**Mobile robot with a collaborative arm, for tending machining centres**

**Who and why**
- Machine builders will sell it with their machining centres and adapt its gripper and software to their customers' parts.
- Their customers run small batches; one robot should serve several machines.

**The job**
- Carry at least 35 round blanks, 30 mm in diameter, and load and unload machines with them. Finished parts may be down to 26 mm where gripped.
- Identify each part and allow a change of grip on board.
- No fixed docking hardware at the machine.
- People fill the part store by hand: no higher than 1,150 mm.

**Targets**
- Payload: 5 kg at the flange, including everything mounted on it.
- Reach: 850 mm or more, first axis to wrist.
- Cargo: 200 N in the part store, 300 N in lockable space.
- Body: at most 850 mm wide and 1,200 mm long over everything fixed to it, arm excepted. Turns in a 1.6 m aisle.
- Mass: at most 300 kg without cargo.
- Travel: at least 1.2 m/s, 5 % ramps. Stops within 1.2 m with full cargo.
- Six hours on one charge, 48 V system.

**Must fit**
- Tool face to ISO 9409-1-50-4-M6.

**People and place**
- Detects people on all sides. A stop button at each corner and at the controls; stop functions to ISO 13849-1 category 3.
- Can be pushed away by hand after a power failure.
- Workshop at 15 to 35 °C, with chips and coolant splashes.

**Business**
- 100 a year.
- Build cost at most €35,000; selling price about €60,000.
- Built by a small robot maker with its own sheet-metal and machining shop.
- Tooling: €60,000 for the whole product.
- Two people do final assembly, so units must be finished and tested on the bench.

## Design

**What the brief turns into**

The hard cases are 5 kg held far out, a stop from full speed with 50 kg of cargo, and a ramp that lifts the driving wheels. At 100 a year and €60,000 of tooling, large parts must come from sheet, tube and sand moulds.

**1. Arm on a low deck, blanks behind it**

An arm in the middle of the part store is simplest to explain, but it can't reach close to its own foot. With these links the unreachable circle is about 218 mm in radius: some 30 places lost at 70 mm pitch. I put the arm at the front right corner, on a deck 817 mm up. The console takes the front left. Behind both, the roof at 1,030 mm carries a 12 mm plate with 7 x 6 = 42 nests.

The farthest nest is 789 mm from the arm's axis. With the tool pointing down, the wrist stands 337 mm above the shoulder, so the arm needs √(789² + 337²) = 858 mm. I choose links of 455 and 495 mm, 950 mm together.

**2. Wheels at mid-length**

Driving wheels at one end would save a pair of castors, but the far corner would sweep a circle of 1.9 m. Wheels in the middle give 1.24 m over the body. Four 80 mm castors carry the corners; their antistatic treads drain charge.

A rigid axle would lift off where a ramp begins: between castors 720 mm apart, a 5 % change asks 360 x 0.05 / 2 = 9 mm. Each wheel therefore hangs on a trailing arm that rises 12 mm and drops 18. Its spring gives 36 x (115 − 88) = 972 N. At 120 mm of a 200 mm arm that is 583 N at the tyre, about 635 N with the drive's own weight.

Two gear motors give 2 x 17 / 0.1 = 340 N continuously; a 5 % ramp takes 147 N at 300 kg. Top speed is 1.5 m/s. Braking at 1.2 m/s² takes 1.5² / 2.4 = 0.94 m. Harder braking would ask more of the tyres than an oily floor may give.

**3. Three joint sizes, each used twice**

One size throughout would cut the joints' drawings to a third. But a shoulder-size module at the wrist adds about 4.5 kg a metre out, or 44 N m, and overloads the shoulder. Three sizes keep pairs alike and the wrist light.

The links beyond J2 weigh about 14 kg (estimate) at a mean 0.59 m: 81 N m. The payload adds 5 x 9.81 x 1.105 = 54 N m.

| Joint | Worst need, N m | Continuous / peak, N m |
|---|---|---|
| J1, at 300°/s² | 12.5 kg m² x 5.2 = 65 | 140 / 217 |
| J2 | 135 | 140 / 217 |
| J3 | 59 | 64 / 107 |
| J4, J5 | 9 | 64 / 107, 14 / 36 |
| J6, load 40 mm off axis | 2 | 14 / 36 |

At 75 % efficiency the motors give 1.65 x 120 x 0.75 = 148, 67 and 37 N m, so the reducers set the limits. The brakes hold 240, 120 and 40 N m through the gears, above every load here and under the reducers' momentary limits.

**4. Cast housings and links**

The large elbow-shaped housing would need a billet of about 10 kg, mostly turned into chips. Die-casting tools would use up the tooling budget. Sand-cast A356, milled at its mouths, serves the cost aim. Walls are 4 mm, and stress is no issue: J2's peak of 217 N m gives about 13 MPa in the upper arm's slimmest hollow section, and sand-cast A356 bears some 50 MPa in fatigue. Foot, forearm root and tool flange are round, so they are turned from 6061.

Each joint is a cartridge, tested on the bench, pushed into its housing and held by radial screws. A pin and notch allow one position only.

**5. Wires through the joints, camera cable outside**

Power and bus wires run through hollow shafts, which are 19, 11 and 11 mm clear at their narrowest. The camera's cable comes up through J1 and J2, leaves the upper arm there and follows the rest of the arm outside in seven clips, with a loop for each of J3 to J6. The price is that J4 and J6 keep to half a turn each way while the camera is on.

**6. Finding and holding the part**

With no docking hardware, a wrist camera measures a mark on the machine. The fingertips stand 42 mm beyond its lens. Padded 120° vees hold 24 to 38 mm. At 100 N and an oily friction of 0.3, the four pads hold 4 x 57.7 x 0.3 = 69 N, against 38 N for a 3.9 kg part. That is 1.8 times the weight, too little once the arm accelerates, so the controller limits parts to 2 kg, which leaves 69 / 19.6 = 3.5 times; heavier ones need a stronger gripper. A code reader and a regrip vee stand on the deck.

The nest plate is acetal, which doesn't mark finished parts. Over 20 K it grows 1.3 mm more than the frame between its front and rear fixings, so one close hole and one slot locate it and the other four fixings have play.

**7. Steel below, sheet above**

The 300 kg limit leaves room for steel, and low weight steadies the arm. The chassis is welded from 6 and 8 mm S235 plate. The 22 kg battery lies behind the axle, opposite the arm. The cabinet is welded tube under 1.5 mm sheet, and four M8 screws join it to the base. Its deck is 15 mm aluminium, sealed round its edge against coolant; fans blow in through filters, and the air leaves at the rear through two more, since open slots would let splashes in. Two shelves behind locked doors carry 150 N each.

**8. Seeing and stopping on all sides**

Two 275° scanners at opposite corners look out through a slot 95 to 114 mm above the floor. Five two-channel stop buttons feed a category 3 safety controller. One is on the console, and four sit near the cabinet's corners, 700 mm above the floor in front and 786 at the rear. On the base's shoulders, about 200 mm up, nobody standing could hit them quickly; ISO 13850 advises at least 600. The rear ones' contacts lie behind the upper shelf's edge, out of the cargo's way. A backup battery releases the brakes without the main supply.

**Making**
- Sheet and plate: laser-cut, bent or welded, powder coated. Laser-cut edges are brushed before coating.
- Frame tubes: sawn, drilled, welded.
- Housings and links: sand-cast, milled in the joints' seats, painted.
- Shafts, cases and flanges: turned, then drilled in jigs.
- Corner blocks: moulded ABS. Four identical lower ones share one mould; the upper ones need a right and a left.
- Joint caps: sintered PA12, since six shapes at this volume don't repay moulds.
- Bought: reducers, motors, brakes, bearings, wheels, castors, battery, controllers, scanners, gripper, camera.

**Assembly and service**
1. Fit castors, drives and springs to the coated chassis; jack screws load the springs last.
2. Fit the base's electrical units and battery from above, then lamps, bumpers, lower corners and scanners.
3. Bolt on the cabinet, then the base's covers, whose screws face outward and stay reachable.
4. Fit the console's touch panel and stop button, slide in and seal the deck, then fit controllers, nest plate and doors.
5. Build six cartridges and push them into their housings. Screw the shoulder down from under the deck, then join elbow, forearm and wrist to it.
6. Fit tool and camera cable, then the end panels, which carry the corner stop buttons and the outlet filters; calibrate and test the stops.

The battery leaves through a floor hatch. Each smaller base unit comes out by one screw and a hook.

**Check against the brief**

The model that follows still lacks the wider castor track. That and J2's top speed, which has still to be worked out, hold up its release.
- Payload: not shown yet. At the flange J2 and J3 have only 5 N m each in hand on estimated masses, so the links must be weighed, lightened if they come out heavier, and the arm tested. A heavy part in the fingertips of a stronger gripper adds about 6 N m and takes J2, J3 and J5 slightly past their continuous limits, though well inside peak; the controller must then limit how long the arm holds it stretched out, and that time has yet to be worked out.
- Reach: met, 950 mm.
- Blanks: met, 42; grip from 24 mm; store top at 1,042 mm.
- Identification, regripping and finding the machine: to be tested.
- Cargo, 200 and 300 N: designed for, to be tested.
- Body: met, 738 mm over hinges and switch, 1,072 mm long. The wider castors make the base 840 mm wide.
- Aisle: met, 1.24 m over the body, 1.33 m with the wider castors, and about 1.42 m over the camera cable with the arm folded back over the cabinet.
- Mass: about 250 kg estimated, to be weighed.
- Speed: 1.5 m/s by gearing. Ramp: met by wheel travel and force.
- Stop: 0.94 m of braking by calculation, which needs a friction of 0.36 and leaves 0.26 m, or 0.17 s, for reaction; reaction time and grip on oily floors to be tested. If either falls short, the top speed must come down.
- Six hours: to be tested. 48 V x 40 Ah / 6 h = 320 W, of which electronics, lights and joint brakes take about 175.
- 48 V and tool face: met, by the battery and by four M6 threads on a 50 mm circle with a 31.5 mm recess and a 6 mm pin.
- Detection on all sides and category 3: provided, to be assessed.
- Stop buttons: met, one at each corner, 700 or 786 mm above the floor, and one at the controls.
- Pushing by hand: provided, to be tested.
- Chips and splashes: to be tested, and the cooling at 35 °C with them, as the mats at the rear outlets slow the air.
- Build cost and tooling: not costed. Sand castings, shared joint sizes and sheet steel serve them, but both sums have to be added up from suppliers' prices.
- Final assembly by two: joints, wheel drives and doors come finished from the bench; the arm goes on in parts, but how two people lift the cabinet has to be worked out.
- Weak spot: the arm stands outside the castors' rectangle. About 250 N m holds the body down sideways. With the arm upright, J2's peak of 217 N m also pushes at the shoulder, 1.02 m up, which adds 217 / 12.5 x 135 / 9.81 x 1.02 = 244 N m: 461 in all (estimates, to be tested), so castors would lift beside people, and steadiness is missed. The castors must stand 80 mm farther out on each side, where the weight less the driving wheels' share adds (2,450 − 1,270) x 0.08 = 94 N m: 344 in all. The chassis plate, top plate, bumpers, sills, covers and corners have to be worked out anew for that. As 344 is still less than 461, the controller also keeps the arm's tipping moment, 135 N m when stretched out at rest, under two thirds of what holds the body, sideways and forwards. J2's top speed has to be worked out with its brake closing on a moving arm.

design.py (build123d, millimetres) builds the pieces and their assembly, and ends with product, the parts list, where each made piece names the folder of its shop programs. Its other words: bodies: what moves as one, the first standing still; joins: how the copies of a body hold; joints: a tree, each at 0 in the pose drawn; stops: copies that meet at the end of a range; couples: gears, screws, belts and cables; rolls: how it runs on the floor; springs: their two ends; cables: drawn only; order: each copy with the way it comes from, and how far; show: about six seconds of the product at work; along: threaded on before the wire is fixed; carries: the load of its use; yearly: how many are made in a year; spec: the ratings, loads, sizes and flows of such a product; drives: what moves each axis; tools: tool points with their payload. Part 1 of 5:

FILE: design.py
"""Machine-tending mobile manipulator: wheeled base, cabinet with console, six-axis collaborative arm."""

import math
from collections import defaultdict
from functools import cache
from types import SimpleNamespace

from build123d import *


# ---------------------------------------------------------------- threads and stock
PITCH = {2.5: 0.45, 3: 0.5, 4: 0.7, 5: 0.8, 6: 1, 8: 1.25, 10: 1.5}
CLEAR = {2.5: 2.9, 3: 3.4, 4: 4.5, 5: 5.5, 6: 6.6, 8: 9, 10: 11}
PILOT = 2.7  # for 3.5 thread-forming screws in plastics
SINK = 0.3  # countersunk heads lie this far under the face
SHEET, BEND_R = 1.5, 1.5
SEAM = 0.5  # gap between neighbouring covers
CLIP_W, CLIP_T, CLIP_BEND, CLIP_GAP, CLIP_REACH = 10, 1.2, 1, 0.2, 8  # nylon P-clips: band, its bend, between its legs, and from the cable's side to the M4 screw

# ---------------------------------------------------------------- base
BASE_X, BASE_Y = 338, 533  # half width and half length over the covers
CORNER, CORNER_R, PROUD = 68, 42, 2  # corner blocks: side, radius, and how far they stand out
CORNER_X, CORNER_Y = BASE_X + PROUD - CORNER, BASE_Y + PROUD - CORNER
CHASSIS_X, CHASSIS_Y, CHASSIS_Z, CHASSIS_T = 324, 519, 42, 6
TOP_X, TOP_Y, TOP_Z, TOP_T = 276, 482, 255, 8
RIB_X, BAY_Y, WEB_T, BULKHEAD_X = 206, 244, 6, 295
WAY_D, WAY_UP, SIDE_WAY = 50, 150, (175, 172)  # cable ways in the bulkheads, all inboard of the ribs
FRONT_WAYS = [(x, WAY_UP) for x in (-120, 0, 120)]
REAR_WAYS = [(0, WAY_UP), *((i * SIDE_WAY[0], SIDE_WAY[1]) for i in (-1, 1))]
PAIR_D, RUN_Z, RUN_CLIPS = 10, 222, (-120, 30, 180)  # two cables run along each rib's inner face, clear of wheel and battery
HATCH = (390, 470)  # opening over the battery bay
SLOT_LOW, SLOT_HIGH = 95, 114  # the scanners look out between these heights
BUMPER_R, BUMPER_FOOT, BUMPER_LIP = 12, 40, 20
COVER_R, SHOULDER_X, SHOULDER_Z, SIDE_TOP = 42, 280, 175, 166
WINDOW, WINDOW_Z, WINDOW_OPEN = (102, 76), 173, (80, 50)
BEZEL_SCREWS = [(-88, 136), (88, 136)]
UNIT_SCREWS = [(-62, WINDOW_Z), (62, WINDOW_Z)]
EDGE_IN, EDGE_Z = 17, (130, 152)  # screws at the ends of the covers
LIP_X, LIP_TOP, LIP_Z = 262, 274, 266.5  # the covers turn up against the risers, and their screws there look outward
END_LIP_SCREWS, SIDE_LIP_SCREWS = (-180, 0, 180), (-360, -120, 120, 360)
BUMPER_SCREWS = [(x, 32 - BASE_Y) for x in (-220, 0, 220)]
SILL_SCREWS = [(BASE_X - 32, y) for y in (-440, -150, 150, 440)]
CORNER_WALL, UPPER_WALL, CORNER_EDGE, TONGUE_T = 3.5, 4, 3, 4.4  # the moulded corner blocks
TONGUE_L, TONGUE_ROOT, TONGUE_TAPER, TONGUE_RAMP = 30, 8, 20, 35  # an upper block's tongues: under the cover, on the wall, and the lean of their edges and root
SHUT_OFF = 3  # lean of a lower block's open sides, along which the mould's halves meet
CLINCH_HOLE = 5.4  # for M4 self-clinching nuts
INSERT = (5, 4)  # M4 heat-set insert
CORNER_LOW_SCREWS = [(-58, -58), (-30, -30)]  # from the corner
SCANNER_AT, SCANNER_SCREWS = -45, [(-31, -59), (-59, -31)]  # from the corner
CORNER_FLOOR = 8
RISER, SIDE_RISER, RISER_BOLT_X = (470, 60, 20), (20, 800, 20), 200
RISER_Y, SIDE_RISER_X = CORNER_Y - RISER[1] / 2, LIP_X - SIDE_RISER[0] / 2
SIDE_RISER_SCREWS = [(SIDE_RISER_X, y) for y in (-300, 0, 300)]
RISER_BOLTS = [(i * RISER_BOLT_X, j * RISER_Y) for i in (-1, 1) for j in (-1, 1)]
LAMP, LAMP_EARS, LAMP_AT, LAMP_TILT = (44, 20, 28), 29, (150, -470, 124), 17  # the lens lies over the scan plane and shines through the slot, 340 ahead of the front
BRACKET_W, BRACKET_T, BRACKET_FOOT = 72, 3, 24
SCANNER_LEADS = (80, -480)  # they come down at this x, in the scanner's blind sector, and lie on the chassis plate along this y
CASTORS = [(i * 253, j * 360) for i in (-1, 1) for j in (-1, 1)]  # as far out as they can swivel inside the sills
CASTOR_D, CASTOR_H, CASTOR_TRAIL, CASTOR_BOLTS, CASTOR_ROOM = 80, 120, 25, (60, 80), 140
PAD, COLUMN, COLUMN_WALL, COLUMN_X = (86, 104, 8), 50, 3, 246
COLUMN_L = TOP_Z - TOP_T - CASTOR_H - PAD[2]
# Wheel drives. Both arms trail from pivots at the front.
WHEEL_D, WHEEL_W, HUB_D, WHEEL_X, AXLE_D, KEY = 200, 45, 176, 248, 16, 5
ARM_X, ARM_T, ARM_AXLE, ARM_STOP, ARM_SPRING, ARM_HALF = 215, 25, 200, 80, 120, 26
ARM_POCKET, GEAR_D, GEAR_PILOT, GEAR_PCD, STOP_BORE, STOP_TILT = 15, 62, 40, 52, 28, 0.9
PIVOT_D, PIVOT_BORE, BUSH_D, HUB_SHOULDER, AXLE_END = 32, 10.2, 38, 242, 266
BUSH_COLLAR, PIVOT_HEAD = 44, 46  # the pin's wide foot carries the wheel's side force into the rib
SPRING_D, SPRING_WIRE, SPRING_COILS, SPRING_FITTED, SPRING_FREE = 28, 4.8, 12, 88, 115  # 36 N/mm: each wheel presses the floor with 635 N, and with 400 at full droop
SPRING_SCREW, SPRING_THREAD = (10, 12), 15  # its head centres the spring's foot on the arm and keeps the coils off the rib
SEAT_T, SEAT_SPIGOT, SEAT_SOCKET = 6, (17.6, 10), (10.5, 8.5)  # the spring's seat: flange, spigot, and the drilled socket for its jack
JACK_L, JACK_TIP, DRILL_POINT, JACK_WAY = 50, 8.8, 118, 30  # an M10 set screw in the top plate: 16 mm back, it leaves the spring free on the drooped arm
JACKS = [(i * (ARM_X + ARM_T / 2), ARM_SPRING - ARM_AXLE) for i in (-1, 1)]
AXLE_Z = WHEEL_D / 2
SWING = math.degrees(2 * math.asin((STOP_BORE - 16) / 4 / ARM_STOP))
SWING_RANGE = [-SWING - STOP_TILT, SWING - STOP_TILT]  # the wheel drops 18 and rises 12
ROAD_SPEED = 1500  # mm a second
# Electrical units in the base: width, length, height, then their places
BATTERY, BATTERY_Y = (350, 170, 190), 146
BATTERY_SCREWS = [(i * (BATTERY[0] / 2 + 9), j * 60) for i in (-1, 1) for j in (-1, 1)]
BASE_UNITS = {
    "Wheel driver": ((40, 130, 110), [(-160, -150), (160, -150)]),
    "Navigation computer": ((60, 140, 120), [(-95, -148)]),
    "Safety controller": ((45, 110, 100), [(-28, -150)]),
    "Converter": ((40, 120, 90), [(28, -150)]),
    "Contactor": ((40, 50, 60), [(78, -192), (78, -102)]),
    "Main fuse": ((22, 70, 36), [(119, -150)]),
    "Minus bar": ((24, 70, 30), [(0, -10)]),
}
EAR, EAR_T = 8, 2  # their screws stand this far from the case
HOOK_D, HOOK_SLIDE = 5.5, 8  # in the base the front ear is a fork under a shoulder screw: a unit comes out by its rear screw, under the hatch

# ---------------------------------------------------------------- cabinet
CAB_X, CAB_Y, CAB_Z, DECK_Z, ROOF_Z, EDGE_R = 350, 500, 275, 817, 1030, 15
FLOOR_T, DECK_T, TUBE, TUBE_WALL, TUBE_R = 3, 15, 40, 2.5, 5
SIDE_TUBE, DECK_GAP = 30, 1.5  # the lengthwise rails stand back from the doors; room round the deck, which slides into the welded cabinet
SLOPE = 47  # of the console
SLOPE_RUN = (ROOF_Z - DECK_Z) / math.tan(math.radians(SLOPE))
EDGE_LAP = EDGE_R + 6.5  # a sheet meets an edge tube this far from the corner
INNER_X, INNER_Y = CAB_X - SHEET, CAB_Y - SHEET
POST_X, POST_Y, MID_Y, END_RAIL_Y = INNER_X - TUBE / 2, 470, -200, INNER_Y - TUBE / 2
STEP_Y, WRAP_Y = MID_Y - TUBE / 2, 20 - CAB_Y
FRAME_Z, UNDER_DECK, POST_TOP = CAB_Z + FLOOR_T, DECK_Z - DECK_T, ROOF_Z - 2 * EDGE_R
CROSS, SHORT_RAIL, LONG_RAIL = 2 * POST_X - TUBE, POST_Y + MID_Y - TUBE, POST_Y - MID_Y - TUBE
PANEL_SCREWS, LOW_SCREW_Z = (-270, -135, 0, 135, 270), 288
DOOR_Z, DOOR_TOP, SMALL_DOOR_TOP, DOOR_GAP, DOOR_OPEN = 297, 1000, 794, 4, 120
HINGE_ARM, HINGE_PITCH, HINGE_L, HINGE_OUT, LEAF_T = 15.5, 26, 42, 6, 4
TALL_HINGES, SMALL_HINGES = (404, 899), (404, 690)
DOOR_MID = (POST_Y + MID_Y) / 2
DOOR_W = POST_Y - HINGE_ARM - DOOR_MID - DOOR_GAP
SMALL_DOOR_W = POST_Y + STEP_Y - HINGE_ARM - 3.5  # its free edge passes the post
PANE, PANE_Z, PANE_R, PANE_LAP, PANE_T = (155, 400), 706, 20, 12, 3
TAPE_W, TAPE_T = 9, 1.1  # foam tape along a pane's rim lets the acrylic grow on the steel door
LOCK_D, LOCK_FLATS, LOCK_L, LOCK_PLUG, CAM = 19, 16, 30, 13, (35, 16, 2)  # a key cam lock in each door; the key is the door's pull
LOCK_IN, LOCK_UNDER = 30, 20  # from the door's free edge, and under the rail or shelf that the cam turns up behind
LOCK_GRIP, BUFFER = CAB_X - POST_X + SIDE_TUBE / 2, (12, 6)  # the cam draws the door against rubber buffers, which give 1 mm
SCREEN, SCREEN_AT, SCREEN_CUT, SCREEN_SCREWS = (214, 140), (-183, 135), (188, 114), (200, 126)  # x and way up the slope
CONSOLE_STOP = (-48, 135)
WORK_T, NEST_D, NEST_LEAD, NEST_PITCH, NESTS, NESTS_Y = 12, 30.6, 2, 70, (7, 6), 45  # nests for 30 mm blanks, too deep for them to tip out
WORK_SCREWS = [(x, y) for x in (-270, 0, 270) for y in (MID_Y, END_RAIL_Y)]
WORK_FIXED, WORK_GUIDE = (0, MID_Y), (0, END_RAIL_Y)  # the acetal plate grows from a close hole, along a slot, and is only held down at its corners
SPACER_D, SPACER_COLLAR, SPACER_FIT, WORK_PLAY = 7, (15, 1.5), 0.3, 3.5  # collared spacers take the screws' pull; their play in that hole, and at the corners
WORK_FLOOR, WORK_LIFT, WORK_RECESS = 6, 0.2, 19  # the plate under the collars, its room there, and the recesses for them
DECK_BOLTS_X, DECK_BOLTS_Y = (-240, 60, 150), (-50, 50)  # along the rails
RIVET_NUT = (6, 11, 5)  # M4: hole, length, and the plain neck before the thread
HEAD_WAY = 15  # lets an M8 head into a rail
FLOOR_HATCH, HATCH_Y = (390, 410), 35  # the battery and the base's units lift out here
LID_SCREWS = [(i * (FLOOR_HATCH[0] / 2 + 11), HATCH_Y + j * 160) for i in (-1, 1) for j in (-1, 1)]
LID = (500, FLOOR_HATCH[1] + 16)  # it also covers the holes over the springs' jacks
SHELVES, SHELF_X = (610, 800), 330  # the battery and the hands on it pass under the lower one
SHELF_LIP, SHELF_LIP_IN = 20, 5  # its long free edges turn up, clear of the locks, and end short of the posts
TALL_LOCK_Z, SMALL_LOCK_Z = SHELVES[0] - SHEET - LOCK_UNDER, UNDER_DECK - TUBE - LOCK_UNDER
TALL_BUFFERS, SMALL_BUFFERS = (DOOR_Z + 9,), (DOOR_Z + 9, UNDER_DECK - TUBE / 2)
BEAD_W, BEAD_LAP, PANEL_SEAL = 7, 3, (4, 2)  # sealant round the console's foot and the deck, and foam tape behind the front panel
BACKPLATE_T = 2
CABINET_UNITS = {  # on the backplate
    "Arm controller": ((300, 220, 110), [(120, 560)]),
    "Vision computer": ((150, 190, 70), [(-160, 600)]),
    "Wireless unit": ((90, 70, 35), [(-240, 400)]),
    "Terminal block": ((120, 40, 35), [(-80, 400)]),
    "Backup battery": ((70, 150, 60), [(-295, 570)]),
}
FANS, FAN_PITCH, FILTER, MAT = [(-335, 420), (-335, 660)], 105, (124, 10), (114, 5)  # on the right wall; they blow inward, through filters
OUTLETS = [(-70, 409), (70, 409)]  # on the rear panel, behind the same filters
STOP_X, FRONT_STOP_Z, REAR_STOP_Z, STOP_HOLE = 280, 700, 786, 22.3  # stop buttons near the corners; the upper shelf's edge keeps cargo off the rear ones' contacts; standard 22 mm panel hole
ISOLATOR_AT, PUSH_BUTTONS, SELECTOR_AT = (-290, 540), [(-360, 540), (-410, 515)], (-410, 565)  # on the right wall: isolator, reset, brake release and its selector
CABLE_HOLE, CABLE_HOLE_SIZE, ANTENNA_AT = (0, -320), (200, 80, 20), (283, -262)
REGRIP, REGRIP_AT, REGRIP_SCREWS = (170, 230, 10), (92, -345), [(-70, -100), (30, 90)]
READER_POST, READER, READER_Z, READER_AT = 12, (56, 30, 50), 887, (178, -292)
NEST_BLOCK, NEST_BLOCK_AT, NEST_BLOCK_SCREWS = (40, 190, 15), (-62, 15), [(-6, -76), (-6, 22)]
NEST_VEE_Y, NEST_VEE = 57, 19  # at the block's rear end, 250 from J1's axis, where the upright tool gets down to the plate

# ---------------------------------------------------------------- arm
FOOT_AT, SHOULDER_H, UPPER_ARM, FOREARM, WRIST = (255, -417), 200, 455, 495, 155
YAW, LEAN, RISE, TOOL_TURN = 6, 14, 4, -15
CAST_WALL, CASE_FLANGE, CASE_SPIGOT, RADIAL_IN, LIP_GAP = 4, 8, 19, 10, 2
BEARING_W, BRAKE_H, BRAKE_FLANGE, STANDOFF, BOARD_T = 7, 11, 2, 13, 1.6
FLOAT, WAVE_T = 1, 0.4  # room and stock of the wave spring behind the rear bearing
DISC_T, SENSOR_H, AIR_GAP = 1.6, 0.9, 0.4  # encoder discs and their sensors
DIAMOND_LAND, DIAMOND, DIAMOND_UNDER = 0.3, 60, 0.01  # a joint's diamond pins: their lands in diameters, the angle between their flats, and their g6 heads under size
DOWEL_FIT, DOWEL_PASS = 0.03, 0.2  # their play in the link that they clock, and in the output flange, which they only pass
KEY_PIN, KEY_OUT, KEY_IN, KEY_NOTCH = (2.5, 8), 1.5, 3.5, (3, 5.5)  # the pin that clocks a cartridge in its housing
FOAM, GASKET, CAP_PAD = 1.5, 1, 5  # the caps' gaskets, free and squeezed, and the pads that set the squeeze
GLUE, SLIP = 0.05, 0.06  # play of bonded seats and of pilots
JOURNAL = 0.012  # a ground bearing seat over its size: m5


def joint_size(**sizes):
    """One size of joint. Depths count from the reducer's seat toward the motor, heights toward the output."""
    s = type("JointSize", (SimpleNamespace,), {"__hash__": object.__hash__})(**sizes)
    s.input_end = s.length - s.out_z - 1
    s.windings = s.depth + 2
    s.stack_front = s.windings + (s.stator_l - s.stack) / 2
    s.stack_back = s.stack_front + s.stack
    s.bearing = s.windings + s.stator_l + 2
    s.race = s.bearing - FLOAT
    s.case_end = s.bearing + 2.5
    s.plate_end = s.bearing + BEARING_W + 1.5
    s.shaft_end = s.plate_end + BRAKE_H + 0.5
    s.board = s.plate_end + BRAKE_FLANGE + STANDOFF
    s.tracks = s.board - SENSOR_H - AIR_GAP
    s.steady_back = s.shaft_end - 1
    s.steady_front = s.steady_back - s.steady[2]
    s.board_hole = s.nose[1] + 1
    s.rear_pcd = (s.case_d + s.stator_d) / 2
    s.lead_r = (s.stator_d + s.bearing_od) / 4
    s.web_front = s.out_z + s.flange_t
    s.web_back = s.web_front + s.web_t
    s.boss_d = s.tube_d + 8
    s.skirt_d = s.od + 1.5
    s.cap_at = round(0.275 * s.shell)
    s.cap_r = round(0.44 * s.shell, 1)
    return s


# Magnetic nonius discs with two tracks: bore, outside, the diameter midway between the tracks, pole pairs, pole width
DISC_65, DISC_45, DISC_28 = (47, 65, 57.5, 64, 1.5), (29.5, 45, 36.7, 32, 2), (14, 28.5, 22.5, 32, 1.28)
# rated, peak and shock are the high-torque reducers' limits for average, repeated and momentary torque; at 75 % efficiency each motor gives the first
# without a pause, and each brake stays well under the last
# shell, side, down, head and head_cap are the outside
LARGE = joint_size(name="Large", shell=126, side=86, down=132, head=158, head_r=14, head_cap=92, rim_t=6, radials=8, radial_screw=(5, 16),
                   gear=25, ratio=120, rated=140, peak=217, shock=395, od=115, ft=9, pcd=102, n=12, screw=(4, 16), body=90, depth=27.5, out_z=21, length=55.5, bore=29, shaft=35,
                   out_d=76, out_pcd=57, out_n=12, out_screw=(4, 20), in_d=42, in_pcd=35.5, gear_grams=(1428, 420, 200),
                   stator_d=85, stack=15, stator_l=24, gap_d=63, rotor_bore=51, rim=2.2, torque=1.65, motor_grams=(189, 160, 134),
                   bearing_d=50, bearing_od=65, bearing_kn=6.1, bearing_grams=52, waves=6, brake_grams=(210, 45),
                   case_d=98, spigot=110, shaft_bore=42, brake_d=80, brake=2, tube_d=26, tube_wall=2, flange_t=5, web_t=10, lead_d=7, felt=3,
                   dowel=(5, 20), steady=(35, 44, 5), steady_kn=1.9, steady_grams=15, nose=(19, 22), motor_disc=DISC_65, output_disc=DISC_45, bus_in=(2, 2), bus_out=(1, 4), motor_rows=2, releases=6)
MIDDLE = joint_size(name="Middle", shell=102, side=76, down=120, head=137, head_r=12, head_cap=74, rim_t=6, radials=8, radial_screw=(4, 12),
                    gear=20, ratio=100, rated=64, peak=107, shock=191, od=95, ft=8, pcd=84, n=12, screw=(3, 16), body=74, depth=25.5, out_z=19, length=51.5, bore=21, shaft=26,
                    out_d=62, out_pcd=46, out_n=8, out_screw=(4, 16), in_d=34, in_pcd=27.5, gear_grams=(938, 276, 120),
                    stator_d=70, stack=12, stator_l=20, gap_d=51, rotor_bore=40, rim=2, torque=0.89, motor_grams=(107, 96, 82),
                    bearing_d=40, bearing_od=52, bearing_kn=3.4, bearing_grams=33, waves=5, brake_grams=(140, 35),
                    case_d=82, spigot=91, shaft_bore=34, brake_d=66, brake=1.2, tube_d=19, tube_wall=1.5, flange_t=5, web_t=6, lead_d=6, felt=3,
                    dowel=(5, 16), steady=(30, 37, 4), steady_kn=1.1, steady_grams=8, nose=(11, 14), motor_disc=DISC_45, output_disc=DISC_28, bus_in=(2, 2), bus_out=(1, 4), motor_rows=2, releases=4)
SMALL = joint_size(name="Small", shell=80, side=60, down=112, head=108, head_r=9, head_cap=58, rim_t=5, radials=6, radial_screw=(4, 12),
                   gear=14, ratio=100, rated=14, peak=36, shock=70, od=74, ft=7, pcd=64, n=8, screw=(3, 12), body=54, depth=26, out_z=19, length=52.5, bore=14, shaft=18,
                   out_d=45, out_pcd=34, out_n=8, out_screw=(3, 12), in_d=27, in_pcd=20.5, gear_grams=(483, 142, 74),
                   stator_d=60, stack=10, stator_l=19, gap_d=43, rotor_bore=33, rim=1.8, torque=0.5, motor_grams=(68, 70, 54),
                   bearing_d=30, bearing_od=42, bearing_kn=2.9, bearing_grams=26, waves=4, brake_grams=(100, 26),
                   case_d=70, spigot=71, shaft_bore=26.3, brake_d=54, brake=0.4, tube_d=13, tube_wall=1, flange_t=4, web_t=4, lead_d=5, felt=2.8,
                   dowel=(4, 12), steady=(20, 27, 4), steady_kn=1, steady_grams=6, nose=(11, 14), motor_disc=DISC_45, output_disc=DISC_28, bus_in=(1, 2), bus_out=(2, 1), motor_rows=1, releases=2)
SIZES = (LARGE, MIDDLE, SMALL)
SLOTS, POLES = 18, 20  # of the motors
PEG_D, PLUG_LONG, PLUG_Z = 3, 12, 4.4  # Molex Micro-Fit 3.0: a socket's peg, from there to the plug's back, the wires' height
PIN_PITCH, PEG_PAIR, BUS_IN_X, BUS_OUT_PIN = 3, 4.7, -8.4, 1.5  # between its pins, and the two pegs of a row of four; the inlet's middle and the outlet's nearest pin
PEG_CLEAR = 1  # a peg stands out under the board, this far outside the motor's encoder disc at least
LEAD_ANGLE = 157.5  # where the leads of motor and brake come up
FLAT = 0.7  # drive flat for the brake's hub

# Links: rows of (way along the link, offset along the joint's axis, thickness, width)
UPPER_JOINT = SimpleNamespace(z=66, x=123, oval=(69, 116), spigot=(50, 94), long=32, screw_up=10, band=(64.5, 83.5), screw=(5, 20), side=12)
WRIST_JOINT = SimpleNamespace(z=76, x=82, oval=(50, 70), spigot=(38, 58), long=17, screw_up=8.5, band=(74, 91), screw=(4, 12), side=7)
BAND_T, BLEND = 3, 8
SHOULDER_NECK = [(0, 123, 58, 121), (30, 123, 63, 120), (62, 123, 69, 116)]
UPPER_ROWS = [(88, 123, 69, 116), (160, 122, 73, 104), (260, 118, 72, 90), (350, 112, 65, 88), (410, 108, 57, 92), (455, 106, 48, 96)]
WRIST_NECK = [(0, 84, 36, 76), (38, 84.5, 43, 74), (72, 82, 50, 70)]
ROOT_D, ROOT_TOP, ROOT_SPIGOT, ROOT_LONG = 92, 36, 80, 20
FOREARM_START = MIDDLE.down + CASE_FLANGE + ROOT_TOP
FOREARM_END = FOREARM - WRIST_JOINT.z - FOREARM_START
FOREARM_ROWS = [(22, 0, ROOT_D, ROOT_D), (62, 8, 80, 82), (110, 33, 66, 72), (165, 63, 57, 70), (210, 79, 51, 70), (FOREARM_END - 19, 82, 50, 70)]
# Their hollows
SHOULDER_ROOM = [(44, 140, 18, 58), (59, 136, 19, 66), (68, 129, 28, 72), (78, 123, 36, 78), (102, 123, 36, 78)]
UPPER_MOUTH, UPPER_BELLY, UPPER_THROAT = (44, 84), (120, 123, 61, 101), [(384, 110, 51, 81), (400, 120, 24, 70), (424, 122.5, 15, 50)]
WRIST_ROOM = [(28, 99, 7, 36), (42, 96.5, 12, 44), (54, 87, 25, 46), (70, 82, 26, 44), (97, 82, 26, 44)]
CAMERA_D, CAMERA_WAY_D = 7, 16  # the camera's cable, and the hole where it leaves the upper arm; its M12 plug passes
CAMERA_WAY = Pos(89.5, -24, UPPER_ROWS[1][0]) * Rot(0, 0, 20) * Rot(0, -91, 0)
FOREARM_MOUTHS = (ROOT_SPIGOT - 4, (33, 52))
FOOT_D, FOOT_PLATE_D, FOOT_PLATE_T, FOOT_PCD, FOOT_BORE = 140, 124, 14, 92, 40
FOOT_H = SHOULDER_H - LARGE.down - CASE_FLANGE
FLANGE_H = WRIST - SMALL.down - CASE_FLANGE
FLANGE_D, FLANGE_PCD, FLANGE_RECESS, FLANGE_PIN = 63, 50, 31.5, 6  # ISO 9409-1-50-4-M6
TOOL_T, TOOL_D, CAMERA_X, CAMERA, LENS, CAMERA_SCREWS = 10, 84, 84, (42, 42, 52), (38, 50), 28
GRIPPER_SCREWS, GRIPPER_H, JAW_X, JAW_STROKE, PINION_D = (26, 64), 58, 26, 17, 6
FINGER, FINGER_BACK = (10, 26, 86), 2  # the tips stand 42 beyond the lens
VEE, VEE_W, VEE_R, VEE_LONG = 120, 24, 6, 24  # for round blanks of 24 to 38
FINGER_PAD, PAD_FROM = (9, 22, 1.5), 4  # on each flank of the vee


# ---------------------------------------------------------------- features
def rod(d, z0, z1, mode=Mode.ADD):
    with Locations((0, 0, (z0 + z1) / 2)):
        Cylinder(d / 2, abs(z1 - z0), mode=mode)


def bore(d, z0, z1):
    rod(d, z0, z1, Mode.SUBTRACT)


def block(x0, x1, y0, y1, z0, z1, mode=Mode.ADD):
    with Locations(((x0 + x1) / 2, (y0 + y1) / 2, (z0 + z1) / 2)):
        Box(abs(x1 - x0), abs(y1 - y0), abs(z1 - z0), mode=mode)


def holes(places, d, z0, z1):
    with Locations(*places):
        bore(d, z0, z1)


def tapped(places, m, depth):
    """Blind threads that run down from each place, with the tap drill's run-out."""
    holes(places, m, 0.5, -depth)
    holes(places, m - PITCH[m], 0, -depth - 3 * PITCH[m])


def sunk(places, m, depth):
    """Clearance holes with countersinks for ISO 10642 heads."""
    holes(places, CLEAR[m], 0, -depth)
    top = 1.12 * m + SINK
    with Locations(*places), Locations((0, 0, 1.5)):
        Cone(1, top + 1.5, top + 0.5, align=(Align.CENTER, Align.CENTER, Align.MAX), mode=Mode.SUBTRACT)


def circle(pcd, n, z=0, start=0, down=False):
    """Places on a bolt circle, looking up or down."""
    return [Rot(0, 0, start + 360 * k / n) * Pos(pcd / 2, 0, z) * Rot(180 * down, 0, 0) for k in range(n)]


def radial(d, n, z):
    """Places round a barrel, looking outward."""
    return [Rot(0, 0, 360 * (k + 0.5) / n) * Pos(d / 2, 0, z) * Rot(0, 90, 0) for k in range(n)]


def grid(dx, dy, z=0, down=False):
    return [Pos(i * dx / 2, j * dy / 2, z) * Rot(180 * down, 0, 0) for i in (-1, 1) for j in (-1, 1)]


def spots(points, z=0, down=False):
    return [Pos(x, y, z) * Rot(180 * down, 0, 0) for x, y in points]


def within(frame, places):
    return [frame * at for at in places]


def paired(points):
    """The points, and the same again at the other end of the base."""
    return [*points, *((-x, -y) for x, y in points)]


def broken(profile):
    """Radius and z of a turned profile, given as (diameter, z) or (diameter, z, chamfer)."""
    corners, points = [Vector(p[0] / 2, p[1]) for p in profile], []
    for k, (at, given) in enumerate(zip(corners, profile)):
        near = (corners[k - 1], corners[(k + 1) % len(corners)])
        points += [at + (other - at).normalized() * given[2] for other in near] if len(given) > 2 else [at]
    return [(round(p.X, 4), round(p.Y, 4)) for p in points]


def half_section(profile):
    with BuildSketch(Plane.XZ) as section:
        Polygon(*broken(profile), align=None)
    return section.sketch


def outline(points, plane=Plane.XY):
    """A polygon whose corners (u, v, radius) are rounded."""
    area = sum(a[0] * b[1] - a[1] * b[0] for a, b in zip(points, points[1:] + points[:1]))
    with BuildSketch(plane) as shape:
        Polygon(*[p[:2] for p in (points if area > 0 else points[::-1])], align=None)
        for u, v, radius in (p for p in points if len(p) > 2):
            fillet(shape.vertices().sort_by_distance((u, v, 0))[0], radius)
    return shape.sketch


def folded(points, plane, t=SHEET):
    """The section of a bent sheet: one face runs through the points (u, v, inner radius), with the metal on the left. A negative radius bends to the right."""
    line, outer, inner = [Vector(p[0], p[1]) for p in points], [], []
    ways = [(b - a).normalized() for a, b in zip(line, line[1:])]
    for k, (at, given) in enumerate(zip(line, points)):
        a, b = ways[max(k - 1, 0)], ways[min(k, len(ways) - 1)]
        back = at + Vector(-a.Y - b.Y, a.X + b.X) * (t / (1 + a.dot(b)))
        outer.append((at.X, at.Y, *(abs(r) + t * (r > 0) for r in given[2:])))
        inner.append((back.X, back.Y, *(abs(r) + t * (r < 0) for r in given[2:])))
    return outline(outer + inner[::-1], plane)


def rounded_plate(w, h, r, plane=Plane.XY):
    with BuildSketch(plane) as shape:
        RectangleRounded(w, h, r)
    return shape.sketch


def hexagon(flats, z):
    with BuildSketch(Plane.XY.offset(z)) as shape:
        RegularPolygon(flats / 2, 6, major_radius=False, rotation=30)
    return shape.sketch


def oval(z, x, thick, wide):
    with BuildSketch(Plane.XY.offset(z)) as shape:
        with Locations((x, 0)):
            Ellipse(wide / 2, min(thick, wide - 0.01) / 2, rotation=90)
    return shape.sketch


def facing(origin, x, z):
    return Plane(origin, x_dir=x, z_dir=z).location


def made_of(profile):
    with BuildPart() as piece:
        revolve(half_section(profile), Axis.Z)
    return piece.part


def ring(inside, outside, z0, z1):
    return made_of([(inside, z0), (outside, z0), (outside, z1), (inside, z1)])


def clip_axis(d):
    """Where the cable lies in a clip, from the place of the clip's screw. It runs along y."""
    return Pos(-d / 2 - CLIP_REACH, 0, d / 2 + CLIP_T)


def clip_on(at, angle, r, turn=-90):
    """A clip's place, r from the z axis of at and looking outward; unless it is turned otherwise, its cable runs along that axis."""
    return at * Rot(0, 0, angle) * Pos(r, 0) * Rot(0, 90, 0) * Rot(0, 0, turn)


# The camera cable's clips, on each side of J3, J4, J5 and J6
HOUSING_CLIPS = {LARGE: [], MIDDLE: [clip_on(Pos(0, 0, -85), -45, MIDDLE.shell / 2 + 1, 90)], SMALL: [clip_on(Pos(0, 0, -80), -15, SMALL.shell / 2 + 1, 90)]}
UPPER_CLIP = Pos(UPPER_ROWS[2][1] - UPPER_ROWS[2][2] / 2, 0, UPPER_ROWS[2][0]) * Rot(0, -92, 0) * Rot(0, 0, -60)
FOREARM_CLIPS = [Pos(FOREARM_ROWS[2][1] + FOREARM_ROWS[2][2] / 2, 0, FOREARM_ROWS[2][0]) * Rot(0, 115.5, 0) * Rot(0, 0, 90),
                 Pos(FOREARM_ROWS[4][1], -FOREARM_ROWS[4][3] / 2, FOREARM_ROWS[4][0]) * Rot(90, 0, 0) * Rot(0, 0, 170)]
WRIST_CLIP = clip_on(Pos(94, 0, 0) * Rot(0, 90, 0), 45, SMALL.shell / 2, 90)
TOOL_CLIP = Pos(59, 0, 0) * Rot(180, 0, 0)


# ---------------------------------------------------------------- joint cartridge: z = 0 is the reducer's seat, the output looks up
@cache
def make_reducer_housing(s):
    with BuildPart() as case:
        revolve(half_section([(s.shaft + 0.9, -s.depth), (s.body, -s.depth, 0.8), (s.body, 0), (s.od, 0), (s.od, s.ft), (s.body, s.ft), (s.body, s.out_z - 1, 0.8),
                              (s.out_d + 0.9, s.out_z - 1), (s.out_d + 0.9, 2), (s.shaft + 0.9, 2)]), Axis.Z)
        holes(circle(s.pcd, s.n), s.screw[0] + 0.5, 0, s.ft)
    return case.part


def dowel_places(s, z=0):
    """Two dowels between the output's screws, with x outward. They aren't opposite, so that a link goes on in one way only."""
    return [Rot(0, 0, angle) * Pos(s.out_pcd / 2, 0, z) for angle in (180 / s.out_n, 180 - 180 / s.out_n)]


def dowel_foot(s):
    return s.web_back - 0.5 - s.dowel[1]


@cache
def make_reducer_output(s):
    with BuildPart() as disc:
        revolve(half_section([(s.shaft + 0.9, 2.3), (s.out_d, 2.3), (s.out_d, s.out_z, 0.3), (s.shaft + 5, s.out_z), (s.shaft + 5, s.out_z - 1), (s.shaft + 0.9, s.out_z - 1)]), Axis.Z)
        holes(circle(s.out_pcd, s.out_n, s.out_z), s.out_screw[0], 0, -1.5 * s.out_screw[0])
        holes(dowel_places(s), s.dowel[0] - 0.02, dowel_foot(s), s.out_z)
    return disc.part


@cache
def make_reducer_input(s):
    with BuildPart() as shaft:
        revolve(half_section([(s.bore, -s.input_end), (s.in_d, -s.input_end), (s.in_d, -s.depth - 0.4), (s.shaft, -s.depth - 0.4), (s.shaft, s.out_z + 1, 0.5), (s.bore, s.out_z + 1)]), Axis.Z)
        holes(circle(s.in_pcd, 6, -s.input_end), 3, 0, 4.5)
    return shaft.part


@cache
def make_stator(s):
    with BuildPart() as stack:
        add(ring(s.gap_d, s.stator_d, -s.stack_back, -s.stack_front))
        with PolarLocations(s.gap_d / 2, SLOTS):
            block(-1.2, 1.2, -0.6, 0.6, -s.stack_back, -s.stack_front, Mode.SUBTRACT)  # slot mouths
    return stack.part


@cache
def make_windings(s):
    inside, outside = s.gap_d + 2.6, s.stator_d - 2 * s.rim
    with BuildPart() as coils:
        for face, tip in ((-s.stack_front, -s.windings), (-s.stack_back, -s.windings - s.stator_l)):
            revolve(half_section([(inside, face), (outside, face), (outside, tip, 1.4), (inside, tip, 1.4)]), Axis.Z)
    return coils.part


@cache
def make_rotor(s):
    with BuildPart() as rotor:
        add(ring(s.rotor_bore, s.gap_d - 1.2, -s.stack_back - 2, 2 - s.stack_front))
        with PolarLocations(s.gap_d / 2, POLES):
            block(-3, 1, -0.25, 0.25, -s.stack_back - 2, 2 - s.stack_front, Mode.SUBTRACT)  # between the magnets
    return rotor.part


def motor_case_profile(s):
    seat, room, spigot_end = s.stator_d + GLUE, s.stator_d - 2 * s.rim + 2, -CASE_FLANGE - CASE_SPIGOT
    return [(s.body + 0.03, 0, 0.5), (s.od, 0, 0.4), (s.od, -CASE_FLANGE, 0.3), (s.spigot, -CASE_FLANGE), (s.spigot, spigot_end, 0.25), (s.case_d, spigot_end), (s.case_d, -s.case_end, 0.4),
            (seat, -s.case_end, 0.4), (seat, -s.stack_front), (room, -s.stack_front), (room, -s.depth - 0.5), (s.body + 0.03, -s.depth - 0.5)]


def case_radials(s, d):
    return radial(d, s.radials, -CASE_FLANGE - RADIAL_IN)


def key_place(s):
    """On the case's spigot, looking outward; its x points to the rear."""
    return Rot(0, 0, 15) * Pos(s.spigot / 2, 0, -CASE_FLANGE - KEY_IN) * Rot(0, 90, 0)


@cache
def make_motor_case(s):
    with BuildPart() as case:
        revolve(half_section(motor_case_profile(s)), Axis.Z)
        tapped(circle(s.pcd, s.n), s.screw[0], s.screw[1] - s.ft + 1.5)
        holes(case_radials(s, s.spigot), s.radial_screw[0], 1, (s.body - s.spigot) / 2 - 1)
        holes([key_place(s)], KEY_PIN[0] - 0.02, 1, (s.body - s.spigot) / 2 - 1)
        tapped(circle(s.rear_pcd, 4, -s.case_end, down=True), 2.5, 5.5)
    return case.part


def rotor_shaft_profile(s, stock=0):
    """stock: what is left on the bearing's journal for grinding."""
    seat, collar, web = s.rotor_bore - 0.03, s.rotor_bore + 2, -s.input_end - 4
    journal, tail, shoulder, steady = s.bearing_d + JOURNAL + stock, s.bearing_d - GLUE, -s.race - BEARING_W, s.steady[1] + 0.02
    return [(s.in_d + 0.03, -s.windings, 0.4), (seat, -s.windings, 0.4), (seat, -s.stack_back - 2), (collar, -s.stack_back - 2), (collar, -s.race), (journal, -s.race),
            (journal, shoulder + 0.5), (tail, shoulder), (tail, -s.shaft_end, 0.3), (steady, -s.shaft_end, 0.3), (steady, -s.steady_front), (s.shaft_bore, -s.steady_front),
            (s.shaft_bore, web), (s.bore, web), (s.bore, -s.input_end), (s.in_d + 0.03, -s.input_end)]


@cache
def make_rotor_shaft(s):
    with BuildPart() as shaft:
        revolve(half_section(rotor_shaft_profile(s)), Axis.Z)
        holes(circle(s.in_pcd, 6, -s.input_end), CLEAR[3], 0, -4)
        block(s.bearing_d / 2 - FLAT, s.bearing_d, -s.bearing_d, s.bearing_d, -s.plate_end, -s.shaft_end, Mode.SUBTRACT)
    return shaft.part


def inner_ring(d, od, w, z):
    """A thin bearing's inner ring, from z downward, with the room of its balls."""
    back, balls = d + 0.6 * w, od - 0.4 * w - 0.2
    return made_of([(d, z, 0.2), (back, z), (back, z - 0.3 * w), (balls, z - 0.3 * w), (balls, z - 0.7 * w), (back, z - 0.7 * w), (back, z - w), (d, z - w, 0.2)])


def outer_ring(od, w, z, edge):
    land, race, front, back = od - 0.6 * w, od - 0.4 * w, z - 0.3 * w + 0.1, z - 0.7 * w - 0.1
    return made_of([(land, z), (od, z, edge), (od, z - w, edge), (land, z - w), (land, back), (race, back), (race, front), (land, front)])


@cache
def make_bearing_inner(s):
    return inner_ring(s.bearing_d, s.bearing_od, BEARING_W, -s.race)


@cache
def make_bearing_outer(s):
    return outer_ring(s.bearing_od, BEARING_W, -s.race, 0.3)


@cache
def make_steady_inner(s):
    return inner_ring(*s.steady, -s.steady_front)


@cache
def make_steady_outer(s):
    return outer_ring(*s.steady[1:], -s.steady_front, 0.15)


def wave_spring_size(s):
    return s.bearing_od - 3.6, s.bearing_od - 0.4


@cache
def make_wave_spring(s):
    """The reducer locates the rotor. The rear bearing slides in its seat, and this spring, twice as high when free, preloads it."""
    rise, z = (FLOAT - WAVE_T) / 2, -s.bearing - BEARING_W
    rims = [Edge.make_spline([(Rot(0, 0, a) * Pos(d / 2, 0, z + rise + rise * math.cos(math.radians(s.waves * a)))).position for a in range(0, 360, 3)], periodic=True) for d in wave_spring_size(s)]
    with BuildPart() as spring:
        extrude(Face.make_surface_from_curves(*rims), WAVE_T, dir=(0, 0, 1))
    return spring.part


def end_plate_profile(s):
    seat, lip, shoulder = s.bearing_od + 0.03, s.bearing_od - 3.5, -s.bearing - BEARING_W
    return [(seat, -s.bearing, 0.4), (s.stator_d, -s.bearing, 0.4), (s.stator_d, -s.case_end), (s.case_d, -s.case_end, 0.3), (s.case_d, -s.plate_end, 0.3), (lip, -s.plate_end), (lip, shoulder), (seat, shoulder)]


def lead_way(s, z=0):
    """Where the motor's leads pass the end plate and the brake."""
    return Rot(0, 0, LEAD_ANGLE) * Pos(s.lead_r, 0, z)


@cache
def make_end_plate(s):
    with BuildPart() as plate:
        revolve(half_section(end_plate_profile(s)), Axis.Z)
        holes(circle(s.rear_pcd, 4), CLEAR[2.5], -s.case_end, -s.plate_end)
        holes(circle(s.rear_pcd, 4, start=45), 2.5, -s.case_end, -s.plate_end)
        holes([lead_way(s)], s.lead_d + 0.2, -s.bearing, -s.plate_end)
    return plate.part


@cache
def make_lead_sleeve(s):
    return ring(s.lead_d - 1.9, s.lead_d + 0.15, -s.plate_end, -s.bearing)


@cache
def make_brake_coil(s):
    z, inside = -s.plate_end, s.bearing_d + 9
    with BuildPart() as coil:
        revolve(half_section([(inside, z), (s.case_d, z), (s.case_d, z - BRAKE_FLANGE), (s.brake_d, z - BRAKE_FLANGE), (s.brake_d, z - BRAKE_H, 0.5), (inside, z - BRAKE_H),
                              (inside, z - 3.7), (inside + 5, z - 3.7), (inside + 5, z - 2), (inside, z - 2)]), Axis.Z)
        holes(circle(s.rear_pcd, 8), CLEAR[2.5], z, z - BRAKE_FLANGE)
        holes([lead_way(s)], s.lead_d + 0.2, z, z - BRAKE_H)
    return coil.part


@cache
def make_brake_disc(s):
    z, d = -s.plate_end, s.bearing_d
    with BuildPart() as disc:
        revolve(half_section([(d, -s.race - BEARING_W), (d + 4, -s.race - BEARING_W), (d + 4, z - 0.5), (d + 7, z - 0.5), (d + 7, z - 2.15), (d + 13, z - 2.15), (d + 13, z - 3.55), (d + 7, z - 3.55), (d + 7, z - 8), (d, z - 8)]), Axis.Z)
        block(d / 2 - FLAT + 0.03, d / 2 + 0.5, -d / 5, d / 5, z - 0.5, z - 8)
    return disc.part


@cache
def make_motor_encoder_ring(s):
    """Its collar is bonded on the shaft's tail, against the brake's hub."""
    (inside, outside), d, back, front = s.motor_disc[:2], s.bearing_d, DISC_T - s.tracks, -s.plate_end - 8
    return made_of([(d, front, 0.3), (d + 4, front), (d + 4, back), (outside, back), (outside, -s.tracks), (inside, -s.tracks), (inside, back), (d, back)])


@cache
def make_output_encoder_ring(s):
    return ring(s.nose[1] + GLUE, s.output_disc[1], -s.tracks, DISC_T - s.tracks)


def encoder_hub_profile(s):
    (way, nose), d, top, seat = s.nose, s.steady[0], -s.board - BOARD_T, DISC_T - s.tracks
    return [(way, top, 0.6), (nose, top, 0.3), (nose, seat), (d - 2, seat), (d - 2, -s.shaft_end), (d + 2, -s.shaft_end), (d + 2, -s.steady_back), (d - 0.03, -s.steady_back),
            (d - 0.03, -s.steady_front, 0.3), (s.tube_d + GLUE, -s.steady_front, 0.4), (s.tube_d + GLUE, -s.shaft_end), (way, -s.shaft_end, 0.4)]


@cache
def make_encoder_hub(s):
    """It ends the cable tube and runs in a steady bearing, which centres the output's disc and sets its gap. Its nose leads the harness through the board."""
    return made_of(encoder_hub_profile(s))


def output_flange_profile(s):
    lip, top, way = s.out_z - 0.8, s.web_front + 4, s.tube_d - 2 * s.tube_wall
    return [(s.out_d + SLIP, lip), (s.out_d + 5, lip), (s.out_d + 5, s.web_front, 0.4), (s.boss_d, s.web_front), (s.boss_d, top, 0.5), (way, top, 0.5), (way, top - 1),
            (s.tube_d + GLUE, top - 1), (s.tube_d + GLUE, s.out_z + 1.6, 0.3), (s.shaft + 2, s.out_z + 1.6), (s.shaft + 2, s.out_z), (s.out_d + SLIP, s.out_z)]


def output_holes(s, play=DOWEL_FIT):
    holes(circle(s.out_pcd, s.out_n), CLEAR[s.out_screw[0]], s.out_z, s.web_back)
    holes(dowel_places(s), s.dowel[0] + play, s.out_z, s.web_back)


@cache
def make_output_flange(s):
    with BuildPart() as flange:
        revolve(half_section(output_flange_profile(s)), Axis.Z)
        output_holes(s, DOWEL_PASS)
    return flange.part


def cable_tube_ends(s):
    return 0.5 - s.shaft_end, s.web_front + 3


@cache
def make_cable_tube(s):
    return ring(s.tube_d - 2 * s.tube_wall, s.tube_d, *cable_tube_ends(s))


def bus_plugs(s):
    """The sockets where the 48 V pair comes in and goes on, at their pegs; each place looks along its y, out of the socket's mouth.
    They differ in rows and pins, so that neither takes the other's lead."""
    across = BUS_IN_X, BUS_OUT_PIN + PIN_PITCH * (s.bus_out[1] - 1) / 2
    nearest = (s.motor_disc[1] + PEG_D) / 2 + PEG_CLEAR
    return [Pos(x, max(s.case_d / 2 - 6 - PIN_PITCH * rows, nearest)) * Rot(0, 0, 180) for x, (rows, _) in zip(across, (s.bus_in, s.bus_out))]


def plug_pegs(s):
    inlet, outlet = bus_plugs(s)
    return [inlet, motor_plug(s), *([outlet * Pos(i * PEG_PAIR / 2, 0) for i in (-1, 1)] if s.bus_out[1] > 3 else [outlet])]


def motor_plug(s):
    return Pos(-2, 8.5 - s.case_d / 2) * Rot(0, 0, 90)


def brake_plug(s):
    return Pos(7 - s.case_d / 2, -3.5) * Rot(0, 0, 180)


def lead_slot(s):
    """In the board's coordinates, with x outward. It is open to the rim: the leads are laid in with their plugs on."""
    return Rot(0, 0, -LEAD_ANGLE) * Pos(s.lead_r, 0)


@cache
def make_drive_board(s):
    with BuildPart() as board:
        rod(s.case_d, 0, BOARD_T)
        bore(s.board_hole, 0, BOARD_T)
        holes(circle(s.rear_pcd, 4, start=45), 2.7, 0, BOARD_T)
        holes(plug_pegs(s), PEG_D, 0, BOARD_T)
        with Locations(lead_slot(s)):
            bore(s.lead_d, 0, BOARD_T)
            block(0, s.case_d / 2, -s.lead_d / 2, s.lead_d / 2, 0, BOARD_T, Mode.SUBTRACT)
    return board.part


@cache
def make_seam_seal(s):
    """An oiled felt ring, bonded on the case's flange. It is drawn free: the link's skirt squeezes it by about a third."""
    return ring(s.od + GLUE, s.shell - 0.6, -CASE_FLANGE, s.felt - CASE_FLANGE)


@cache
def make_standoff():
    with BuildPart() as post:
        extrude(hexagon(5, 0), STANDOFF)
        rod(2.5, 0, -6)
        bore(2.5, STANDOFF, STANDOFF - 5)
    return post.part


# ---------------------------------------------------------------- double-joint modules: the side joint lies along +x, the other along -z
ALONG_X, BEND_FACE = Rot(0, 90, 0), Rot(0, -45, 0)


def side_seat(s):
    return Pos(s.side + CASE_FLANGE, 0, 0) * ALONG_X * Rot(0, 0, 180)


def down_seat(s):
    return Pos(0, 0, -s.down - CASE_FLANGE) * Rot(180, 0, 0)


def domed(points, r):
    """Half section of a leg that runs up through the points (radius, z) and ends in a half ball of radius r."""
    with BuildSketch(Plane.XZ) as section:
        with BuildLine():
            Polyline((0, r), (0, points[0][1]), *points, (r, 0))
            RadiusArc((r, 0), (0, r), -r)
        make_face()
    return section.sketch

@cache
def housing_skin(s, stock=0):
    r = s.shell / 2
    with BuildPart() as skin:
        revolve(domed([(r + 1, -s.down - stock)], r + 1).rotate(Axis.Z, 180), Axis.Z)
        with Locations(ALONG_X * Rot(0, 0, 180)):
            rod(s.shell, 0, s.side + stock)
        crotch = [e for e in skin.edges() if e.center(CenterOf.MASS).X > 1 and e.geom_type != GeomType.LINE and e.bounding_box().max.X < r + 2 and e.bounding_box().min.Z > -r - 2 and e.bounding_box().min.X > 1]
        fillet(crotch, s.shell / 14)
    return skin.part


def cap_posts(s):
    return [(0, 6 - s.cap_r), (0, s.cap_r - 6)]


def cap_screws(s, z=0):
    return within(BEND_FACE, spots(cap_posts(s), s.cap_at + z))


def key_notch(s):
    """The middle of the notch's round end, in the face of a mouth; x looks outward."""
    return key_place(s) * Pos(-KEY_IN, 0, KEY_OUT - 0.5) * Rot(0, -90, 0)


@cache
def housing_room(s, stock=0, past=1):
    """The hollow of a housing; stock is left in its two mouths."""
    r, mouth, deep = s.shell / 2 - CAST_WALL, (s.spigot + SLIP) / 2, CASE_SPIGOT + 1
    throat = [(mouth - stock, -past), *[(mouth - stock, deep - 2)] * bool(stock), (mouth, deep)]  # radius and depth
    with BuildPart() as room:
        revolve(domed([*((u, v - s.down) for u, v in throat), (r + 0.7, deep + 7 - s.down)], r + 0.7), Axis.Z)
        revolve(outline([(0, 0), (s.side + past, 0), *((s.side - v, u) for u, v in throat), (s.side - deep - 7, r), (0, r)], Plane.XZ), Axis.X)
        with Locations(*cap_screws(s)):
            block(-4.5, 4.5, -4.5, 4.5, 8, -6, Mode.SUBTRACT)  # bosses for the cap
    return room.part


@cache
def make_housing(s):
    with BuildPart() as housing:
        add(housing_skin(s))
        add(housing_room(s), mode=Mode.SUBTRACT)
        split(bisect_by=Plane(BEND_FACE).offset(s.cap_at), keep=Keep.BOTTOM)
        holes(cap_screws(s), 3, 1, -6.5)
        for at in HOUSING_CLIPS[s]:
            holes([at], 4, 1, -CAST_WALL - 1)
        for seat, d in ((side_seat(s), s.shell), (down_seat(s), s.shell + 2)):
            sunk(within(seat, case_radials(s, d)), s.radial_screw[0], (d - s.spigot) / 2 + 1)
            with Locations(seat * Pos(0, 0, -CASE_FLANGE)):
                Cone(s.spigot / 2 - 0.5, s.spigot / 2 + 0.5, 1, align=(Align.CENTER, Align.CENTER, Align.MAX), mode=Mode.SUBTRACT)  # lead-in
            with Locations(seat * key_notch(s)):
                bore(KEY_NOTCH[0], 1, -KEY_NOTCH[1])
                block(-KEY_NOTCH[0], 0, -KEY_NOTCH[0] / 2, KEY_NOTCH[0] / 2, 1, -KEY_NOTCH[1], Mode.SUBTRACT)
    return housing.part


def dome(r, h, edge):
    with BuildSketch(Plane.XZ) as section:
        with BuildLine():
            Polyline((0, h), (0, 0), (r, 0), (r, 0.5 * h))
            TangentArc((0, h), (r, 0.5 * h), tangent=(1, 0))
        make_face()
        fillet(section.vertices().sort_by_distance((r, 0.5 * h, 0))[0], edge)
    return section.sketch


@cache
def make_bend_cap(s):
    h, posts = s.shell / 2 + 2 - s.cap_at, cap_posts(s)
    with BuildPart() as cap:
        revolve(dome(s.cap_r, h, 0.55 * h), Axis.Z)
        revolve(dome(s.cap_r - 2.4, h - 3, 0.5 * h), Axis.Z, mode=Mode.SUBTRACT)
        add(ring(2 * s.cap_r - 12, 2 * s.cap_r - 2, 0, GASKET + 2.5))  # the rim that presses the gasket
        with Locations(*posts):
            rod(9.6, 0, h)
        revolve(dome(s.cap_r, h, 0.55 * h), Axis.Z, mode=Mode.INTERSECT)
        split(bisect_by=Plane.XY.offset(GASKET))
        with Locations(*posts):
            rod(CAP_PAD, 0, GASKET)
        holes(posts, CLEAR[3], 0, 4)
        holes(posts, 6.4, 4, h)
    return cap.part


def gasket(inside, outside, posts, ear=0):
    """Closed-cell nitrile foam, self-adhesive. It is drawn free: the cap squeezes it by a third."""
    with BuildPart() as foam:
        add(ring(inside, outside, 0, FOAM))
        if ear:
            with Locations(*posts):
                rod(ear, 0, FOAM)
        holes(posts, CAP_PAD + 0.2, 0, FOAM)
    return foam.part


@cache
def make_bend_gasket(s):
    return gasket(2 * s.cap_r - 12, 2 * s.cap_r - 0.6, cap_posts(s), ear=9)


# ---------------------------------------------------------------- links: the joint's axis lies along +x, the link along +z
def head_cap_screws(s, z=0):
    return circle(s.head_cap - 8, 3, z, start=60)


@cache
def barrel(s):
    """The round head of a link."""
    front, r = s.side + LIP_GAP, s.shell / 2
    with BuildPart() as head:
        revolve(outline([(front, 0), (s.head, 0), (s.head, r, s.head_r), (front, r)], Plane.XY), Axis.X)
    return head.part


def round_barrel(skin, s, z):
    """The edges along which a shank runs into the barrel at z."""
    return [e for e in skin.edges().filter_by(GeomType.BSPLINE) if all(abs(math.hypot((e @ t).Y, (e @ t).Z - z) - s.shell / 2) < s.head_r for t in (0, 0.5, 1))]


@cache
def head_room(s, stock=0, past=1):
    """The skirt that covers the reducer, the pilot through the web, and the room under the cap."""
    seat = s.side + CASE_FLANGE
    front, back, rim, mouth, room = seat + s.web_front - stock, seat + s.web_back, s.head - s.rim_t, s.head_cap / 2 - 8, s.shell / 2 - 6
    skirt, pilot = s.skirt_d / 2 - stock, (s.boss_d + SLIP) / 2 - stock
    points = [(s.side - past, 0), (s.head + past, 0), (s.head + past, mouth), (rim, mouth), (rim, room, 3), (back, room, 2), (back, mouth)]
    points += [(back + stock, mouth - 0.5), (back + stock, pilot)] if stock else [(back, pilot), (front + 0.5, pilot)]
    points += [(front, pilot + 0.5 * (not stock)), (front, skirt), (s.side - past, skirt)]
    with BuildPart() as hollow:
        revolve(outline(points, Plane.XY), Axis.X)
    return hollow.part


def head_holes(s, at):
    with Locations(at * side_seat(s)):
        output_holes(s)
    holes(within(at * Pos(s.head, 0, 0) * ALONG_X, head_cap_screws(s)), 3, 0, -s.rim_t)


HEAD_CAP_SEAT = GASKET + 1.8  # under its screws' heads


@cache
def make_head_cap(s):
    r, top = s.head_cap / 2, GASKET + 3.5
    with BuildPart() as cap:
        revolve(outline([(0, top - 2), (r - 10, top - 2), (r - 10, -2), (r - 8.4, -2), (r - 8.4, GASKET), (r, GASKET), (r, top, 1.5), (0, top)], Plane.XZ), Axis.Z)
        with Locations(*head_cap_screws(s)):
            rod(CAP_PAD, 0, GASKET)
        holes(head_cap_screws(s), CLEAR[3], 0, top)
        holes(head_cap_screws(s), 6.2, HEAD_CAP_SEAT, top)
    return cap.part


@cache
def make_head_gasket(s):
    return gasket(s.head_cap - 16.4, s.head_cap, head_cap_screws(s))


def lofted(rows, ruled=False):
    with BuildPart() as body:
        loft([oval(*row) for row in rows], ruled=ruled)
    return body.part


def thinner(rows):
    return [(z, x, thick - 2.1 * CAST_WALL, wide - 2 * CAST_WALL) for z, x, thick, wide in rows]


def spigot_section(j, z, play=0):
    with BuildSketch(Plane.XY.offset(z)) as shape:
        with Locations((j.x, 0)):
            SlotOverall(j.spigot[1] + play, j.spigot[0] + play, rotation=90)
    return shape.sketch


def band_screws(j):
    """Six screws round an oval joint, looking outward."""
    z, flank = j.z + j.screw_up, j.oval[0] / 2 * math.sqrt(1 - (2 * j.side / j.oval[1]) ** 2)
    return [*(Pos(j.x + i * flank, k * j.side, z) * Rot(0, 90 * i, 0) for i in (-1, 1) for k in (-1, 1)), *(Pos(j.x, k * j.oval[1] / 2, z) * Rot(-90 * k, 0, 0) for k in (-1, 1))]


@cache
def head_skin(s):
    j, neck = (UPPER_JOINT, SHOULDER_NECK) if s is LARGE else (WRIST_JOINT, WRIST_NECK)
    with BuildPart() as skin:
        add(lofted(neck))
        extrude(oval(*neck[-1]), j.z - neck[-1][0])
        add(barrel(s))
        fillet(round_barrel(skin, s, 0), BLEND)
    return skin.part


def link_head(s, j, room):
    with BuildPart() as head:
        add(head_skin(s))
        extrude(spigot_section(j, j.z), j.long)
        chamfer(head.faces().sort_by(Axis.Z)[-1].edges(), 0.5)
        add(head_room(s), mode=Mode.SUBTRACT)
        add(lofted(room, ruled=True), mode=Mode.SUBTRACT)
        head_holes(s, Location())
        holes(band_screws(j), j.screw[0], 0, -j.oval[0] / 2 + 4)
    return head.part


@cache
def make_shoulder_head():
    return link_head(LARGE, UPPER_JOINT, SHOULDER_ROOM)


@cache
def make_wrist_head():
    with BuildPart() as head:
        add(link_head(SMALL, WRIST_JOINT, WRIST_ROOM))
        holes([WRIST_CLIP], 4, 1, -7)
    return head.part


ELBOW_END = Pos(0, 0, UPPER_ARM)


@cache
def upper_arm_skin():
    with BuildPart() as skin:
        add(lofted(UPPER_ROWS))
        extrude(oval(*UPPER_ROWS[0]), UPPER_JOINT.z - UPPER_ROWS[0][0])
        add(ELBOW_END * barrel(MIDDLE))
        fillet(round_barrel(skin, MIDDLE, UPPER_ARM), BLEND)
    return skin.part


@cache
def upper_arm_room(past=1):
    j = UPPER_JOINT
    mouth, last = (j.z + j.long + 1, j.x, *UPPER_MOUTH), thinner(UPPER_ROWS)[3]
    with BuildPart() as room:
        extrude(oval(*mouth), -j.long - 1 - past)
        add(lofted([mouth, UPPER_BELLY]))
        add(lofted([UPPER_BELLY, *thinner(UPPER_ROWS)[1:3], last]))
        loft([oval(*row) for row in (last, *UPPER_THROAT)], ruled=True)
    return room.part


@cache
def make_upper_arm():
    j = UPPER_JOINT
    with BuildPart() as arm:
        add(upper_arm_skin())
        add(ELBOW_END * head_room(MIDDLE), mode=Mode.SUBTRACT)
        add(upper_arm_room(), mode=Mode.SUBTRACT)
        extrude(spigot_section(j, j.z, SLIP), j.long + 0.5, mode=Mode.SUBTRACT)
        head_holes(MIDDLE, ELBOW_END)
        sunk(band_screws(j), j.screw[0], 14)
        holes([CAMERA_WAY], CAMERA_WAY_D, 3, -10)
        holes([UPPER_CLIP], 4, 1, -CAST_WALL - 2)
    return arm.part


@cache
def make_arm_grommet():
    """It is drawn free: the hole squeezes its waist."""
    lip, waist, wall = CAMERA_WAY_D + 5, CAMERA_WAY_D + 1.4, CAST_WALL + 0.5
    return made_of([(CAMERA_D, 2.5, 0.8), (lip, 2.5, 1.2), (lip, 0), (waist, 0), (waist, -wall), (lip - 2.6, -wall), (lip - 2.6, -wall - 2, 1), (CAMERA_D, -wall - 2, 0.8)])


WRIST_END = Pos(0, 0, FOREARM - FOREARM_START) * Rot(180, 0, 0)


@cache
def forearm_skin(stock=0):
    with BuildPart() as skin:
        add(lofted(FOREARM_ROWS))
        extrude(oval(*FOREARM_ROWS[0]), -FOREARM_ROWS[0][0] - stock)
        extrude(oval(*FOREARM_ROWS[-1]), FOREARM_END + stock - FOREARM_ROWS[-1][0])
    return skin.part
